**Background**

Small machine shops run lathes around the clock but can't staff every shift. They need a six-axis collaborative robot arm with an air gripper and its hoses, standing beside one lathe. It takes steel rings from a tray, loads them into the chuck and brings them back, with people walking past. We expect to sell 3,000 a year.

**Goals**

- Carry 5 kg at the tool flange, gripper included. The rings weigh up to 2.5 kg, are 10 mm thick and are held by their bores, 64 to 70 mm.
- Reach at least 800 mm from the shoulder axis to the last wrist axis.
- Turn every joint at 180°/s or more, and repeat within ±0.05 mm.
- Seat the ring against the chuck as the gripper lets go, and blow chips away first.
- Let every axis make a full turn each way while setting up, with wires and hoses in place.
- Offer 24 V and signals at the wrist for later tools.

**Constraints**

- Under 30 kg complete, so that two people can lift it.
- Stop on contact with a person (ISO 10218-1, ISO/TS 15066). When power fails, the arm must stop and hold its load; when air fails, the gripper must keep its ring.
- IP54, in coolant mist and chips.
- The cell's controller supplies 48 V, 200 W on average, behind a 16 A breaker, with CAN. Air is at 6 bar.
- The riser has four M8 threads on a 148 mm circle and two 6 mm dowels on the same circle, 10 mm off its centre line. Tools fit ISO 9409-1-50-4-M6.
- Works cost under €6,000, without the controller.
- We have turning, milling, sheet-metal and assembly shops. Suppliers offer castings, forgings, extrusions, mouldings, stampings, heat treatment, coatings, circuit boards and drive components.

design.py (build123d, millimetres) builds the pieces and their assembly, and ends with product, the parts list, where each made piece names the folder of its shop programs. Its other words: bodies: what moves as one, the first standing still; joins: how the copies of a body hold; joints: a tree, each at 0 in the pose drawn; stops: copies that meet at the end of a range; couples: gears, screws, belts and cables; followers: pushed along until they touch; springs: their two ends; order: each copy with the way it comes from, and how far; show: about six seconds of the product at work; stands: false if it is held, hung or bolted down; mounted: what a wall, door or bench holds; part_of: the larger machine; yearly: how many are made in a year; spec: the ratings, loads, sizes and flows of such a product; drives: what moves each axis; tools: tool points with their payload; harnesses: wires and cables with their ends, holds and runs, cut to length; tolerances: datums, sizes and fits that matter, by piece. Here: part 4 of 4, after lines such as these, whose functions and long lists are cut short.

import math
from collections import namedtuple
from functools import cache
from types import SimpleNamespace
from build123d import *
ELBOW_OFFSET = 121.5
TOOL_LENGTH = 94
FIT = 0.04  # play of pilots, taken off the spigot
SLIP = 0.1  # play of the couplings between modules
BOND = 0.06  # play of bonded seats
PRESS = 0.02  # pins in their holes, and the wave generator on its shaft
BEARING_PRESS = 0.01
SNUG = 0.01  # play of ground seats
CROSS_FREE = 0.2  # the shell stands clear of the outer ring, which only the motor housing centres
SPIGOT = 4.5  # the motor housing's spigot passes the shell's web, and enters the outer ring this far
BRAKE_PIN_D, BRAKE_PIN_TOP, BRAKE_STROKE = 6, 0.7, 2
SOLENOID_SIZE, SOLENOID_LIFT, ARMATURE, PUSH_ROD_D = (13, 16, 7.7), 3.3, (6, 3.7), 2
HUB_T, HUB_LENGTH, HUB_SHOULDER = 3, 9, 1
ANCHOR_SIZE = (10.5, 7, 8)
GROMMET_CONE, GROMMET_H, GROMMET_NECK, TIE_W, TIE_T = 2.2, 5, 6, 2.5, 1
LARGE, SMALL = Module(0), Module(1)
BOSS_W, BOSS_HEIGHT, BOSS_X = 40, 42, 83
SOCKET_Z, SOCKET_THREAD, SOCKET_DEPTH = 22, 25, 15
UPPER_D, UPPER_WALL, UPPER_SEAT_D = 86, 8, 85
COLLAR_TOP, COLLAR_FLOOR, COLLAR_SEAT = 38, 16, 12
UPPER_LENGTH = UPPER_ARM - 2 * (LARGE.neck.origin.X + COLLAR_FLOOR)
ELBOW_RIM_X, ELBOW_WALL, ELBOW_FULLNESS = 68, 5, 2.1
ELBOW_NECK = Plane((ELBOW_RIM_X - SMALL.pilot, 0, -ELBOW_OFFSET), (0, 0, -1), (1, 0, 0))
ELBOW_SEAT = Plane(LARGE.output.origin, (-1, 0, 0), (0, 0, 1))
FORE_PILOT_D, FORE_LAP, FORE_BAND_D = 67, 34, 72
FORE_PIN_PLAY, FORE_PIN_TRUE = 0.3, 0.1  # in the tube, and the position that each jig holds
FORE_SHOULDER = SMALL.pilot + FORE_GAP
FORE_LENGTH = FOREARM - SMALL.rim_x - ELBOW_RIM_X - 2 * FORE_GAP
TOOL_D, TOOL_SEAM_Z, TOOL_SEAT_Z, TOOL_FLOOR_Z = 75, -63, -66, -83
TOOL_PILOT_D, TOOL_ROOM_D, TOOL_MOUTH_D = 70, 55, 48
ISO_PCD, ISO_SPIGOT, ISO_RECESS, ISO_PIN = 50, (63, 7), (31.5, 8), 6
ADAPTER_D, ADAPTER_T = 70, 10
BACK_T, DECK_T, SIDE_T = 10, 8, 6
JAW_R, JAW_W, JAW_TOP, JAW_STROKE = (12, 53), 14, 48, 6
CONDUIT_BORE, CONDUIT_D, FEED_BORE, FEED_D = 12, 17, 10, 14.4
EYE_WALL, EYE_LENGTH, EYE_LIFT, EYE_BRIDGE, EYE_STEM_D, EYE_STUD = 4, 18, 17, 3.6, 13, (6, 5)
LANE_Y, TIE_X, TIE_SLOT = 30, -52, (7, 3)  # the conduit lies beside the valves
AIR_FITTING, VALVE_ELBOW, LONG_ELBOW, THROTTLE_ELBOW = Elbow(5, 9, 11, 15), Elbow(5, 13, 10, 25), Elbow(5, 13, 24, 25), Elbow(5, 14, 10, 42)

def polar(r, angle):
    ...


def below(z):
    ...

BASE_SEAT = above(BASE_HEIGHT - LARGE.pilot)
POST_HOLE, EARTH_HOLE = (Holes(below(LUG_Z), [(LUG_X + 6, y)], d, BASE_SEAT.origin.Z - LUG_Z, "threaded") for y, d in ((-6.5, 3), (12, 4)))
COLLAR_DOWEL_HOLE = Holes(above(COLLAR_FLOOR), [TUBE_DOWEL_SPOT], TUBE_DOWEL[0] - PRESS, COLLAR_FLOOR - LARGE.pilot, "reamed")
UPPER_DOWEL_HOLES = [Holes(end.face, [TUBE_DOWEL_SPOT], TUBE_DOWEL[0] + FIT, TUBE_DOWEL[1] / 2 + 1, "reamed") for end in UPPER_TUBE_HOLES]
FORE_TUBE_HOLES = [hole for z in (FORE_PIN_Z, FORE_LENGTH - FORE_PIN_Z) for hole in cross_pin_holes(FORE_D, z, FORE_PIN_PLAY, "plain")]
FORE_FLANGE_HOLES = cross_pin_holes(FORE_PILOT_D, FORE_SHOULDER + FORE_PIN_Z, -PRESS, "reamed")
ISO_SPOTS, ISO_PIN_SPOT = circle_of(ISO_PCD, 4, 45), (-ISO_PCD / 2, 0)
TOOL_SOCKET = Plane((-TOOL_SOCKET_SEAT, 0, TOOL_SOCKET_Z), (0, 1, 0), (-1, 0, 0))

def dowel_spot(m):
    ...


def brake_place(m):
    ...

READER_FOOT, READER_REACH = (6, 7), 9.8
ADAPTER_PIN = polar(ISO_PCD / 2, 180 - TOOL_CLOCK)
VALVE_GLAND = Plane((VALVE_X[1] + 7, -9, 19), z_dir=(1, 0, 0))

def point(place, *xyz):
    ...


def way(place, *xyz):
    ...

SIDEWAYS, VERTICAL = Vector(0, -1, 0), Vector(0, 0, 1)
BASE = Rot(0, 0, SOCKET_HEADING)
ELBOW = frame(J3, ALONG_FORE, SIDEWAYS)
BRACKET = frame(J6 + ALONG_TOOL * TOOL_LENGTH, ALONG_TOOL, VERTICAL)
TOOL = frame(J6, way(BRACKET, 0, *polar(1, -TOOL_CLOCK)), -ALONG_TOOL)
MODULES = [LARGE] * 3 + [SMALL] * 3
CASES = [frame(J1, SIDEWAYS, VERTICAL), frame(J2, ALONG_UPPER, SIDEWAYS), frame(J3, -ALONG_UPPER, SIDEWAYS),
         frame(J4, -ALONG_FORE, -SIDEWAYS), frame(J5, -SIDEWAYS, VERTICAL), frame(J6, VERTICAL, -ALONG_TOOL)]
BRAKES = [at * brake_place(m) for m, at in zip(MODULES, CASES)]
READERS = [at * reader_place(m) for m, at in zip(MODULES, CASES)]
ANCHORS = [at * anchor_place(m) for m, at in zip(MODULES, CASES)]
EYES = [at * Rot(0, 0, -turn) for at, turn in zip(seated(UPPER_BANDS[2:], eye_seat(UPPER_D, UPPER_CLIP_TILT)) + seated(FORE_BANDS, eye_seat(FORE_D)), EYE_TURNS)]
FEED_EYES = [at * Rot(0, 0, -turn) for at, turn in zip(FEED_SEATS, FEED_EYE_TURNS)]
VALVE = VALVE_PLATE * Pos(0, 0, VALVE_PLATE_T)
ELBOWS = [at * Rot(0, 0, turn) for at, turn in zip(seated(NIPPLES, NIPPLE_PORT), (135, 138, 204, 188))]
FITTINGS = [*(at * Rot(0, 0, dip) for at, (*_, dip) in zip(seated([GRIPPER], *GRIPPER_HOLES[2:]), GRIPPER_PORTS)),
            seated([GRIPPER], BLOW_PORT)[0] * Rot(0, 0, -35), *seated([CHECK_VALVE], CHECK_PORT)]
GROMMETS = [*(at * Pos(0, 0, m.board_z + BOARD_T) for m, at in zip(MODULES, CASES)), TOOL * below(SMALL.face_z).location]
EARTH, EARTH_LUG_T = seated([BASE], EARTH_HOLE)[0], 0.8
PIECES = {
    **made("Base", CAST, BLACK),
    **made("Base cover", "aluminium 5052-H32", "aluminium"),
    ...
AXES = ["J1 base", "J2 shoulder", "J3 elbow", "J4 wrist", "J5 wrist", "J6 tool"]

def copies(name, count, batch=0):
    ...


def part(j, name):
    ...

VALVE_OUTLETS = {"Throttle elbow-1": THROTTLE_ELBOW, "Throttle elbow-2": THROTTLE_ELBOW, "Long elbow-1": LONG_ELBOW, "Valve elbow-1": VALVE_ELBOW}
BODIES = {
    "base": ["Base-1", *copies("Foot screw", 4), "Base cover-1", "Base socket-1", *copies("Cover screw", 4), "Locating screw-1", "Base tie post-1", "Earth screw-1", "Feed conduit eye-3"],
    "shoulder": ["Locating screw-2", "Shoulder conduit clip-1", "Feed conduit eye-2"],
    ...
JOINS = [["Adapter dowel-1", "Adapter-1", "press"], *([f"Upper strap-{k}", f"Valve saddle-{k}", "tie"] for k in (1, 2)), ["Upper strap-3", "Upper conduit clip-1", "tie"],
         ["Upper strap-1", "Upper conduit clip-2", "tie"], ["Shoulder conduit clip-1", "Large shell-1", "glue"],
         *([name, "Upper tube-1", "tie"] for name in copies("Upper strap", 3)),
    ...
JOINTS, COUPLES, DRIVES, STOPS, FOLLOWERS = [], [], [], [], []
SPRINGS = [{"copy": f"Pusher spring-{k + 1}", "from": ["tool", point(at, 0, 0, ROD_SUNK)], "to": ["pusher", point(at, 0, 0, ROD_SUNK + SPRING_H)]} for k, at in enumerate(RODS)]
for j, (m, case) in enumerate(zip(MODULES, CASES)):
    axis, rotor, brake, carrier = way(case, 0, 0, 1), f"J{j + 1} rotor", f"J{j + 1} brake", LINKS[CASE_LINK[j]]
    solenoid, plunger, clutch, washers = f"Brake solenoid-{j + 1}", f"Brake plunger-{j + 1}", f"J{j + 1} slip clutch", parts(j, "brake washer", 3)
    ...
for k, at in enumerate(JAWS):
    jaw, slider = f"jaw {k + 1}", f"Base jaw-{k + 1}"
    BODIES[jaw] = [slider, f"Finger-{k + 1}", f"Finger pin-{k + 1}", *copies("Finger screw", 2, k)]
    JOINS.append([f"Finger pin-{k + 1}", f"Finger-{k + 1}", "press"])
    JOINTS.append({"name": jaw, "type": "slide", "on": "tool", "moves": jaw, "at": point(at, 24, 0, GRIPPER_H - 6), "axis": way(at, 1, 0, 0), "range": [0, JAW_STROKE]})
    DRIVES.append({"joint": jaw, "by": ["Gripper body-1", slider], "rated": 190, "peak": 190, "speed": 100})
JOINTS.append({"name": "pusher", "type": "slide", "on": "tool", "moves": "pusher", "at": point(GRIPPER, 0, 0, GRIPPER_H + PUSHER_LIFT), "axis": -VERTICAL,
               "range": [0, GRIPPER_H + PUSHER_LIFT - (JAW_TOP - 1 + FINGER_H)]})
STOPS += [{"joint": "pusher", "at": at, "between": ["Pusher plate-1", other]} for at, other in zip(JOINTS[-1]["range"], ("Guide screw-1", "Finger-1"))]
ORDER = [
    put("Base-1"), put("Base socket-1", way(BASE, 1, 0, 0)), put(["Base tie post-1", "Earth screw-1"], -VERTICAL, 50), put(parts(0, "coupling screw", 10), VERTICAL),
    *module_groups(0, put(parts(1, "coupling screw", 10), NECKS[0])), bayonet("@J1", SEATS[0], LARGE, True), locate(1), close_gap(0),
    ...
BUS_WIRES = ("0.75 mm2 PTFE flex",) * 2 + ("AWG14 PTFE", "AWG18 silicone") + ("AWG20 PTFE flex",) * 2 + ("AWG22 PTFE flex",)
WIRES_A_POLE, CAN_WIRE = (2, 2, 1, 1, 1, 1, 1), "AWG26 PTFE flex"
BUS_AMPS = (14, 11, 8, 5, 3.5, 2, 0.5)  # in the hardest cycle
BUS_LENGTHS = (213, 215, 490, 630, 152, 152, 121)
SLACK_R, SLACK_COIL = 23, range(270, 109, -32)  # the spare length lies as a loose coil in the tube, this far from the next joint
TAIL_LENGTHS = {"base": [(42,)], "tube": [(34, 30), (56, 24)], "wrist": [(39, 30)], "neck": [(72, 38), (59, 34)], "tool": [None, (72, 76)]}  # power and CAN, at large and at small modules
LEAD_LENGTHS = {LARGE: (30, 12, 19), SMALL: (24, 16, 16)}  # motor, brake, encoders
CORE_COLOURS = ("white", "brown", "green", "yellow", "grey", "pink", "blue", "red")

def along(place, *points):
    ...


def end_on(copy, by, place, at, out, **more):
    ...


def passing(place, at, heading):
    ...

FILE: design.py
def bus_end(j, side):
    """One end of a bus harness: the power and CAN terminals, the grommet or tie behind which the two pairs part, their ways from it, and the bundle's way on."""
    if side == "base":
        ends = [end_on("Base socket-1", "lead", BASE, (BOSS_X - 12, 0, SOCKET_Z + 2), (-1, 0, 0), row=way(BASE, 0, 1, 0), pitch=3.5)]
        return ends, {"tie": "Base tie post-1", **passing(BASE, (POST_HOLE.spots[0][0], 1.5, SOCKET_Z + 2), (1, 0, 0))}, [[]], []
    if side == "tool":  # long enough to plug in before the tool end is coupled
        ends = [{"board": "Tool board-1", "ref": ref} for ref in ("J1", "J3")]
        loops = [along(TOOL, (0, 11 * y, -70), (-9, 19 * y, -70), (-18, 11 * y, -71), (-8, 5 * y, -72)) for y in (1, -1)]
        return ends, {"by": "Tool grommet-1", **passing(GROMMETS[6], (0, 0, GROMMET_CONE + TIE_W / 2), (0, 0, -1))}, loops, []
    m, case, board = MODULES[j], CASES[j], part(j, "drive board")
    power, can = {"tube": ("J1", "J3"), "wrist": ("J8", "J3"), "neck": ("J2", "J4")}[side]
    r, ends = m.board_d / 2, [{"board": board, "ref": power, "out": way(case, 0, -1, 0)}, {"board": board, "ref": can, "fitted_in_place": side != "neck"}]
    if side != "neck":
        loop = along(case, *((x, y, m.board_z + 9) for x, y in ((0, -7), (-7, -14), (-14, -6), (-6, 7)))) * (m is SMALL)
        return ends, {"by": part(j, "grommet"), **passing(GROMMETS[j], (0, 0, GROMMET_CONE + TIE_W / 2), (0, 0, 1))}, (loop, []), along(case, (0, 0, m.face_z + 8))
    return (ends, {"tie": f"Tie anchor-{j + 1}", **passing(ANCHORS[j], (2.4, 0, ANCHOR_SIZE[2] / 2), (0, 0, 1))},
            (along(case, (r - 2, 4, m.board_z + 1), (0.4 * r, 0.25 * r, m.board_z + 9)), along(case, (r - 2, -1, m.board_z + 3))),
            along(case, (r - 2, 0, m.housing_z - 3), (m.neck.origin.X - 8, 0, 6)))


# The two long harnesses start from their module while the link is still open. Tube and elbow go on over them, and 80 mm to spare
# let the far end be fed through the next neck's window in plain sight, before that module is coupled.
BUS = (((0, "base"), (0, "tube"), "@J1"), ((0, "neck"), (1, "tube"), "@J2"), ((1, "neck"), (2, "neck"), "@J2"), ((2, "wrist"), (3, "neck"), "@J3"),
       ((3, "tube"), (4, "neck"), "@J5"), ((4, "tube"), (5, "neck"), "@J6"), ((5, "tube"), (5, "tool"), "@J6"))
HARNESSES = []
for k, (*sides, after) in enumerate(BUS):
    bus, trunk = {"name": f"Bus {k + 1}", "after": after, "ends": {}, "holds": {}, "runs": []}, []
    for name, (j, side) in zip("ab", sides):
        ends, hold, ways, onward = bus_end(j, side)
        later = {"after": f"@J{j + 1}"} if f"@J{j + 1}" > after else {}
        bus["holds"][name] = hold | later
        for pair, end, points, length in zip(("power ", "CAN "), ends, ways, TAIL_LENGTHS[side][MODULES[j] is SMALL]):
            bus["ends"][pair + name] = end | later
            bus["runs"].append({"via": [name, length, *points, pair + name], **({"cover": "twisted"} if end is ends[-1] else {})})
        trunk.append(onward)
    from_elbow = sides[0][1] == "wrist"
    bend = along(ELBOW, (10, 0, LARGE.face_z - 22), (ELBOW_RIM_X, 0, -ELBOW_OFFSET)) * from_elbow
    slack = along(CASES[j], *((x, *polar(SLACK_R, 90 * step)) for step, x in enumerate(SLACK_COIL))) * bool(later)
    bus["runs"].append({"via": ["a", BUS_LENGTHS[k], *trunk[0], *bend, *slack, *trunk[1][::-1], "b"], "cover": "twisted"})
    can = ("CAN a.1", "CAN a.2") if "CAN a" in bus["ends"] else ("power a.3", "power a.4")  # the base socket has all four wires
    power = [["WRIST48>BUS48" if from_elbow else "BUS48", "power a.1", "power b.1", BUS_WIRES[k] + " red", BUS_AMPS[k] / WIRES_A_POLE[k]],
             ["GND", "power a.2", "power b.2", BUS_WIRES[k] + " black", BUS_AMPS[k] / WIRES_A_POLE[k]]]
    bus["wires"] = [*power * WIRES_A_POLE[k], ["CANH", can[0], "CAN b.1", CAN_WIRE + " white", 0.05], ["CANL", can[1], "CAN b.2", CAN_WIRE + " blue", 0.05]]
    HARNESSES.append(bus)
HARNESSES.append({
    "name": "Earth lead", "after": "Earth screw-1",
    "ends": {"socket": end_on("Base socket-1", "lead", BASE, (BOSS_X - 12, -2, SOCKET_Z - 7), (-1, 0, 0)),
             "screw": end_on("Earth screw-1", "ring M4", EARTH, (0, 0, 0), (*polar(1, 150), 0), row=-VERTICAL)},
    "runs": [["socket", 80, *along(BASE, (35, -8, 15), (14, -19, 24)), "screw"]],
    "wires": [["PE", "socket.1", "screw.1", "AWG14 PTFE green-yellow"]]})


def lead(name, after, start, board, ref, length, gauge, amps, nets, colours):
    """The wires that a bought unit comes with, plugged into a board."""
    return {"name": name, "after": after, "ends": {"a": start, "b": {"board": board, "ref": ref, "fitted_in_place": ref == "J5"}}, "runs": [["a", length, "b"]],
            "wires": [[net, f"a.{pin}", f"b.{pin}", f"AWG{gauge} PTFE {colour}", amps] for pin, (net, colour) in enumerate(zip(nets.split(), colours), 1)]}


for j, (m, case) in enumerate(zip(MODULES, CASES)):
    board, lengths = part(j, "drive board"), LEAD_LENGTHS[m]
    HARNESSES += [
        lead(f"J{j + 1} motor lead", board, end_on(part(j, "stator"), "lead", case, (*polar(*m.lead_hole), m.stack_z + m.stack + m.winding), (0, 0, 1), row=way(case, 0, 1, 0)),
             board, "J5", lengths[0], *((16, 12) if m is LARGE else (20, 2.6)), "U V W", ("yellow", "red", "black")),
        lead(f"J{j + 1} brake lead", board, end_on(f"Brake solenoid-{j + 1}", "lead", BRAKES[j], (4, -SOLENOID_SIZE[1] / 2, 9), (0, -1, 0), row=way(BRAKES[j], 1, 0, 0)),
             board, "J6", lengths[1], 28, 0.17, "BRAKE48 BRAKE", ("red", "black")),
        lead(f"J{j + 1} encoder lead", board, end_on(f"Encoder head-{j + 1}", "lead", READERS[j], (3, -READER_FOOT[1] / 2, 8), (0, -1, 0), row=way(READERS[j], 1, 0, 0)),
             board, "J7", lengths[2], 30, 0.05, "+3V3 GND ERROR CS_ROTOR CS_JOINT SCK MISO MOSI", CORE_COLOURS[::-1])]
HARNESSES.append(lead("Tool socket lead", "Tool socket-1", end_on("Tool socket-1", "lead", TOOL * TOOL_SOCKET.location, (0, 0, -8), (0, 0, -1)), "Tool board-1", "J5", 20, 28, 0.4,
                      "GND +24V IO2 IO3 IO0 AI1 IO1 AI0", CORE_COLOURS))


def mouth(copy, place, size):
    return end_on(copy, "fitting", place, (size.reach, 0, size.lift), (1, 0, 0))


def gripped(names, piece, eyes):
    return {name: {"by": copy, **passing(at, (0, 0, EYE_LIFT), (1, 0, 0))} for name, copy, at in zip(names, copies(piece, len(eyes)), eyes)}


# Four tubes leave the valves in a tied loop, and run in one conduit from the valve plate to the bracket's window.
# It is gripped on both sides of the elbow and of the wrist, and each loop stands out far enough for the full turns of any one axis
# J4 and J5 both wound to their ends can pull the wrist loop tight, so the controller winds one at a time.
UPPER, CONDUIT, AIR_TUBE = CASES[1], f"conduit {CONDUIT_BORE}", {"kind": "white PU hose 4x2.5", "d": 4}
AIR_LINES = ("open", "shut", "purge", "blow")
ELBOW_SLACK, WRIST_SLACK = 600, 840
ELBOW_LOOP = [[-230, -180, 360], [-275, -225, 400], [-295, -250, 465], [-285, -245, 540], [-240, -200, 585], [-195, -145, 595], [-150, -85, 590]]
WRIST_LOOP = [[120, 50, 725], [200, 110, 760], [295, 140, 790], [395, 120, 795], [455, 45, 760], [450, -40, 705], [395, -100, 645]]
TOOL_TIE = passing(BRACKET, (59, -53, 20), (-1, 0, -0.8))
HARNESSES.append({
    "name": "Hose pack",
    "ends": {**{line: mouth(copy, at, AIR_FITTING) for line, copy, at in zip(AIR_LINES, copies("Air fitting", 4), FITTINGS)},
             **{line + " port": mouth(copy, at, size) for line, (copy, size), at in zip(AIR_LINES, VALVE_OUTLETS.items(), ELBOWS)}},
    "holds": {"gather": {"at": [-172, -170, 119], "along": [0.3, 0, -0.95]}, "rise": {"at": [-108, -142, 146], "along": [-0.45, 0.1, 0.89]},
              "plate": {"tie": "Valve plate-1", **passing(VALVE, (TIE_X, LANE_Y, CONDUIT_D / 2 + 0.5), (1, 0, 0))},
              **gripped(("upper", "elbow", "wrist"), "Conduit eye", EYES),
              "bracket": {"tie": "Bracket side-1", **TOOL_TIE},
              "inside": passing(BRACKET, (40, -22, 0), (0.3, 0.95, 0.1)), "notch": passing(BRACKET, (ADAPTER_T + 6, -32, 28), (-1, -0.1, 0.15))},
    "runs": [*([line + " port", length, "gather"] for line, length in zip(AIR_LINES, (115, 95, 125, 110))),
             {"via": ["gather", 215, [-155, -168, 76], [-117, -165, 44], [-90, -158, 72], "rise"], "cover": "ties"},
             ["rise", 62, "plate"],
             {"via": ["plate", 143, "upper"], "cover": CONDUIT},
             {"via": ["upper", ELBOW_SLACK, *ELBOW_LOOP, "elbow", 216, "wrist", WRIST_SLACK, *WRIST_LOOP, "bracket"], "cover": CONDUIT},
             {"via": ["bracket", 52, point(BRACKET, 39, -42, 5), "inside"], "cover": "sleeve"},
             {"via": ["inside", 118, *along(BRACKET, (46, -8, 10), (36, -26, 26)), "notch"], "cover": "sleeve"},
             {"via": ["inside", 125, *along(BRACKET, (50, 14, -4), (74, 28, 4), (82, 24, 22)), "blow"], "cover": "sleeve"},
             *({"via": ["notch", length, point(BRACKET, *bow), line], "cover": "sleeve"} for line, length, bow in zip(AIR_LINES, (68, 59, 63), ((-16, -14, 50), (-10, -20, 44), (-6, -32, 42))))],
    "cables": [{**AIR_TUBE, "from": line + " port", "to": line} for line in AIR_LINES]})

# Air and the coils' 24 V come from the cell, round the foot. Behind the shoulder the conduit makes two turns with a clip between them,
# one for J1 and one for J2, so that both can make their full turns together
SHOULDER_SLACK, BASE_SLACK = 640, 610
SHOULDER_LOOP = [[-45, -45, 270], [-5, 15, 300], [25, 85, 300], [55, 145, 255], [75, 170, 185], [90, 145, 110], [90, 75, 75]]
BASE_LOOP = [[80, -60, 130], [70, -60, 205], [55, -5, 250], [35, 70, 245], [15, 120, 195], [-10, 135, 125], [-35, 100, 60]]
FOOT_BOW = [[-98, -30, 33], [-85, -95, 22], [-30, -125, 12]]
SUPPLY = {"by": "open", "at": [70, -85, 9], "out": [-0.8, -0.6, 0]}
HARNESSES.append({
    "name": "Valve feed",
    "ends": {"port 1": mouth("Air fitting-5", FITTINGS[4], AIR_FITTING), "coils": end_on("Valve block-1", "lead", VALVE * VALVE_GLAND.location, (0, 0, 0), (0, 0, 1)), "supply": SUPPLY},
    "holds": {**gripped(("arm", "shoulder", "foot"), "Feed conduit eye", FEED_EYES),
              "clip": {"tie": "Conduit eye-1", **passing(EYES[0], (0, 0, EYE_LIFT + CONDUIT_D / 2 + EYE_WALL + EYE_BRIDGE + 3), (1, 0, 0))}},
    "runs": [{"via": ["arm", SHOULDER_SLACK, *SHOULDER_LOOP, "shoulder", BASE_SLACK, *BASE_LOOP, "foot", 310, *FOOT_BOW, "supply"], "cover": f"conduit {FEED_BORE}"},
             {"via": ["arm", 175, "clip"], "cover": "sleeve"},
             ["clip", 195, *along(UPPER, (308, 97, 14), (333, 86, 20), (322, 62, 28), (290, 52, 32)), "coils"],
             ["arm", 145, "port 1"]],
    "cables": [{**AIR_TUBE, "from": "supply", "to": "port 1"},
               {"kind": "grey 5x0.25 robot cable", "d": 5, "from": "supply", "to": "coils",
                "cores": [[net, pin, pin, colour, 0.1] for pin, net, colour in zip("12345", ("OPEN", "SHUT", "0V", "BLOW", "PURGE"), ("brown", "black", "blue", "white", "grey"))]}]})


# ---- Sizes that are held closer than the process gives
RUNS_TRUE, ONE_CHUCKING = 0.025, 0.015  # position of the seats that centre the rotor, and the gear


def fit(d, at, size, **more):
    return {"d": d, "at": at, "size": size, **more}


def centred(d, z, size, **more):
    return fit(d, [0, 0, z], size, **more)


def hole_fit(hole, size, position):
    return fit(hole.d, hole.face.from_local_coords((*hole.spots[0], -2)), size, position=position)


def recess_fit(m, seat):
    return fit(m.flange_d, seat.offset(m.pilot / 2).origin, "H8")


def spigot_fit(m, seat):
    return fit(m.flange_d - SLIP, seat.offset(m.pilot / 2).origin, "h7")

FITS = {
    "Base": [recess_fit(LARGE, BASE_SEAT)],
    "Collar": [spigot_fit(LARGE, Plane.XY), centred(UPPER_SEAT_D, COLLAR_FLOOR + 5, "H7"), hole_fit(COLLAR_DOWEL_HOLE, "H7", 0.03)],
    "Upper tube": [*(centred(UPPER_SEAT_D - FIT, z, "h7") for z in (5, UPPER_LENGTH - 5)), *(hole_fit(hole, "H7", 0.03) for hole in UPPER_DOWEL_HOLES)],
    "Elbow bend": [recess_fit(LARGE, ELBOW_SEAT), recess_fit(SMALL, ELBOW_NECK)],
    "Forearm flange": [spigot_fit(SMALL, Plane.XY), centred(FORE_PILOT_D - BOND, FORE_SHOULDER + 5, "h8"), *(hole_fit(hole, "H7", FORE_PIN_TRUE) for hole in FORE_FLANGE_HOLES)],
    "Forearm tube": [*(centred(FORE_PILOT_D, z, "H8") for z in (5, FORE_LENGTH - 5)), *(hole_fit(hole, "H12", FORE_PIN_TRUE) for hole in FORE_TUBE_HOLES)],
    "Tool body": [recess_fit(SMALL, SMALL.output), centred(TOOL_PILOT_D - FIT, TOOL_SEAT_Z + 1.5, "h7")],
    "Tool flange": [centred(TOOL_PILOT_D, TOOL_SEAT_Z + 1.5, "H7"), centred(ISO_RECESS[0], 3 - TOOL_LENGTH, "H7"), centred(ISO_SPIGOT[0], 3 - TOOL_LENGTH, "h7"),
                    fit(ISO_PIN, [*ISO_PIN_SPOT, 3 - TOOL_LENGTH], "H7", position=0.03)],
    "Adapter": [*(centred(ISO_RECESS[0] - SLIP, z, "h8") for z in (-2, ADAPTER_T + 1)), fit(ISO_PIN - PRESS, [*ADAPTER_PIN, ADAPTER_T / 2], "H7", position=0.03)],
    "Bracket back": [centred(ISO_RECESS[0], BACK_T / 2, "H9")],
}
DATUMS = {}
for m in (LARGE, SMALL):
    n = m.name + " "
    FITS |= {
        n + "shell": [recess_fit(m, m.neck), centred(m.cross_d + CROSS_FREE, m.cross_z - 3, "H9", position=0.05), centred(m.spigot_d, m.web_z - 2, "H7")],
        n + "output flange": [spigot_fit(m, m.output), centred(m.cross_pilot_d - FIT / 2, m.inner_z[0] + 1, "h6"), centred(m.hub_d, m.face_z + HUB_T / 2, "H7"),
                              fit(m.flange_dowel[0] - PRESS, below(m.mate_z).from_local_coords(dowel_spot(m)), "H7", position=0.03)],
        n + "tube hub": [centred(m.hub_d - FIT, m.face_z + 1, "h7"), centred(m.tube_d - SNUG - m.hub_press, m.face_z + HUB_LENGTH / 2, "H7", position=RUNS_TRUE)],
        n + "cable tube": [centred(m.tube_d - SNUG, 0, "js5", ra=0.4)],
        n + "motor housing": [*(centred(m.spigot_d - SNUG, z, "js6") for z in (m.cross_z - SPIGOT + 1, m.web_z - 2)), centred(m.spline_d, m.spline_z - 2, "H6", position=ONE_CHUCKING),
                              centred(m.ball_d, m.ball_z[0] + 2, "H6", position=RUNS_TRUE), centred(m.seal_d, m.seal_z + 2, "H8"),
                              centred(m.stator_d + BOND, m.stack_z + 2, "H8"), centred(m.stator_d + 1, m.housing_z - 1, "H7", position=0.03)],
        n + "end shield": [centred(m.stator_d + 1 - FIT / 2, m.housing_z - 0.7, "h6"), centred(m.ball_d, m.ball_z[1] + 2, "H7", position=RUNS_TRUE),
                           fit(BRAKE_PIN_D, brake_place(m).position - VERTICAL, "H8")],
        n + "rotor shaft": [*(centred(m.shaft_d + BEARING_PRESS, z + 2, "js5", ra=0.4) for z in m.ball_z), centred(m.end_d + PRESS, m.spline_z - 2, "js5"), centred(m.end_d - SNUG, m.star_z, "js5"),
                            *({"at": [side * m.flats / 2, 0, m.spline_z - 2], "place": 0.03} for side in (1, -1))],
        n + "brake pin": [centred(BRAKE_PIN_D - FIT, 3, "h7")]}
    DATUMS |= {
        n + "shell": [[m.cross_d / 2 - 1, 0, m.cross_z], [m.spigot_d / 2, 0, m.web_z - 2]],
        n + "motor housing": [[m.cross_d / 2 - 2, 0, m.web_z], [(m.spigot_d - SNUG) / 2, 0, m.web_z - 2]],
        n + "end shield": [[0, -m.housing_d / 2 + 0.5, m.housing_z], [0, (m.stator_d + 1 - FIT / 2) / 2, m.housing_z - 0.7]]}
TOLERANCES = {name: {"general": "ISO 2768-mK", "features": features, **({"datums": DATUMS[name]} if name in DATUMS else {})} for name, features in FITS.items()}

# ---- The work: take a ring from the tray, swing to the lathe, load the chuck, and come back
AT_TRAY, CLEAR_OF_DOOR, AT_CHUCK = (85, -55, -8, -63, 0, 180), (35, -10, 0, -10, 20, 150), (0, -50, 45, -5, 10, 90)
GRIPPING = {"jaws": JAW_STROKE, "pusher": 5}  # a ring 10 thick


def move(seconds, *angles, jaws=0, pusher=0):
    return {"move": {**dict(zip(AXES, angles)), **{f"jaw {k}": jaws for k in (1, 2, 3)}, "pusher": pusher}, "seconds": seconds}


product = {
    "name": "Six-axis collaborative robot arm with a three-jaw gripper",
    "yearly": 3000,
    "pieces": PIECES,
    "bodies": BODIES,
    "joins": JOINS,
    "joints": JOINTS,
    "couples": COUPLES,
    "stops": STOPS,
    "drives": DRIVES,
    "tools": [{"on": "Tool flange-1", "at": BRACKET.position, "payload_kg": 5}],
    "followers": FOLLOWERS,
    "springs": SPRINGS,
    "harnesses": HARNESSES,
    "order": ORDER,
    "tolerances": TOLERANCES,
    "show": [move(1.6, *AT_TRAY), move(0.4, *AT_TRAY, **GRIPPING), move(1.0, *CLEAR_OF_DOOR, **GRIPPING), move(1.2, *AT_CHUCK, **GRIPPING), move(0.4, *AT_CHUCK),
             move(1.4, 0, 0, 0, 0, 0, 0)],
    "stands": False,
    "mounted": ["Base-1"],
    "part_of": "lathe-tending cell",
    "spec": {"grams": 25800, "volts": 48, "watts": 200, "ip": 54, "mates": [["Tool flange-1", "PCD 50"], ["Base-1", "PCD 148"]]},
}
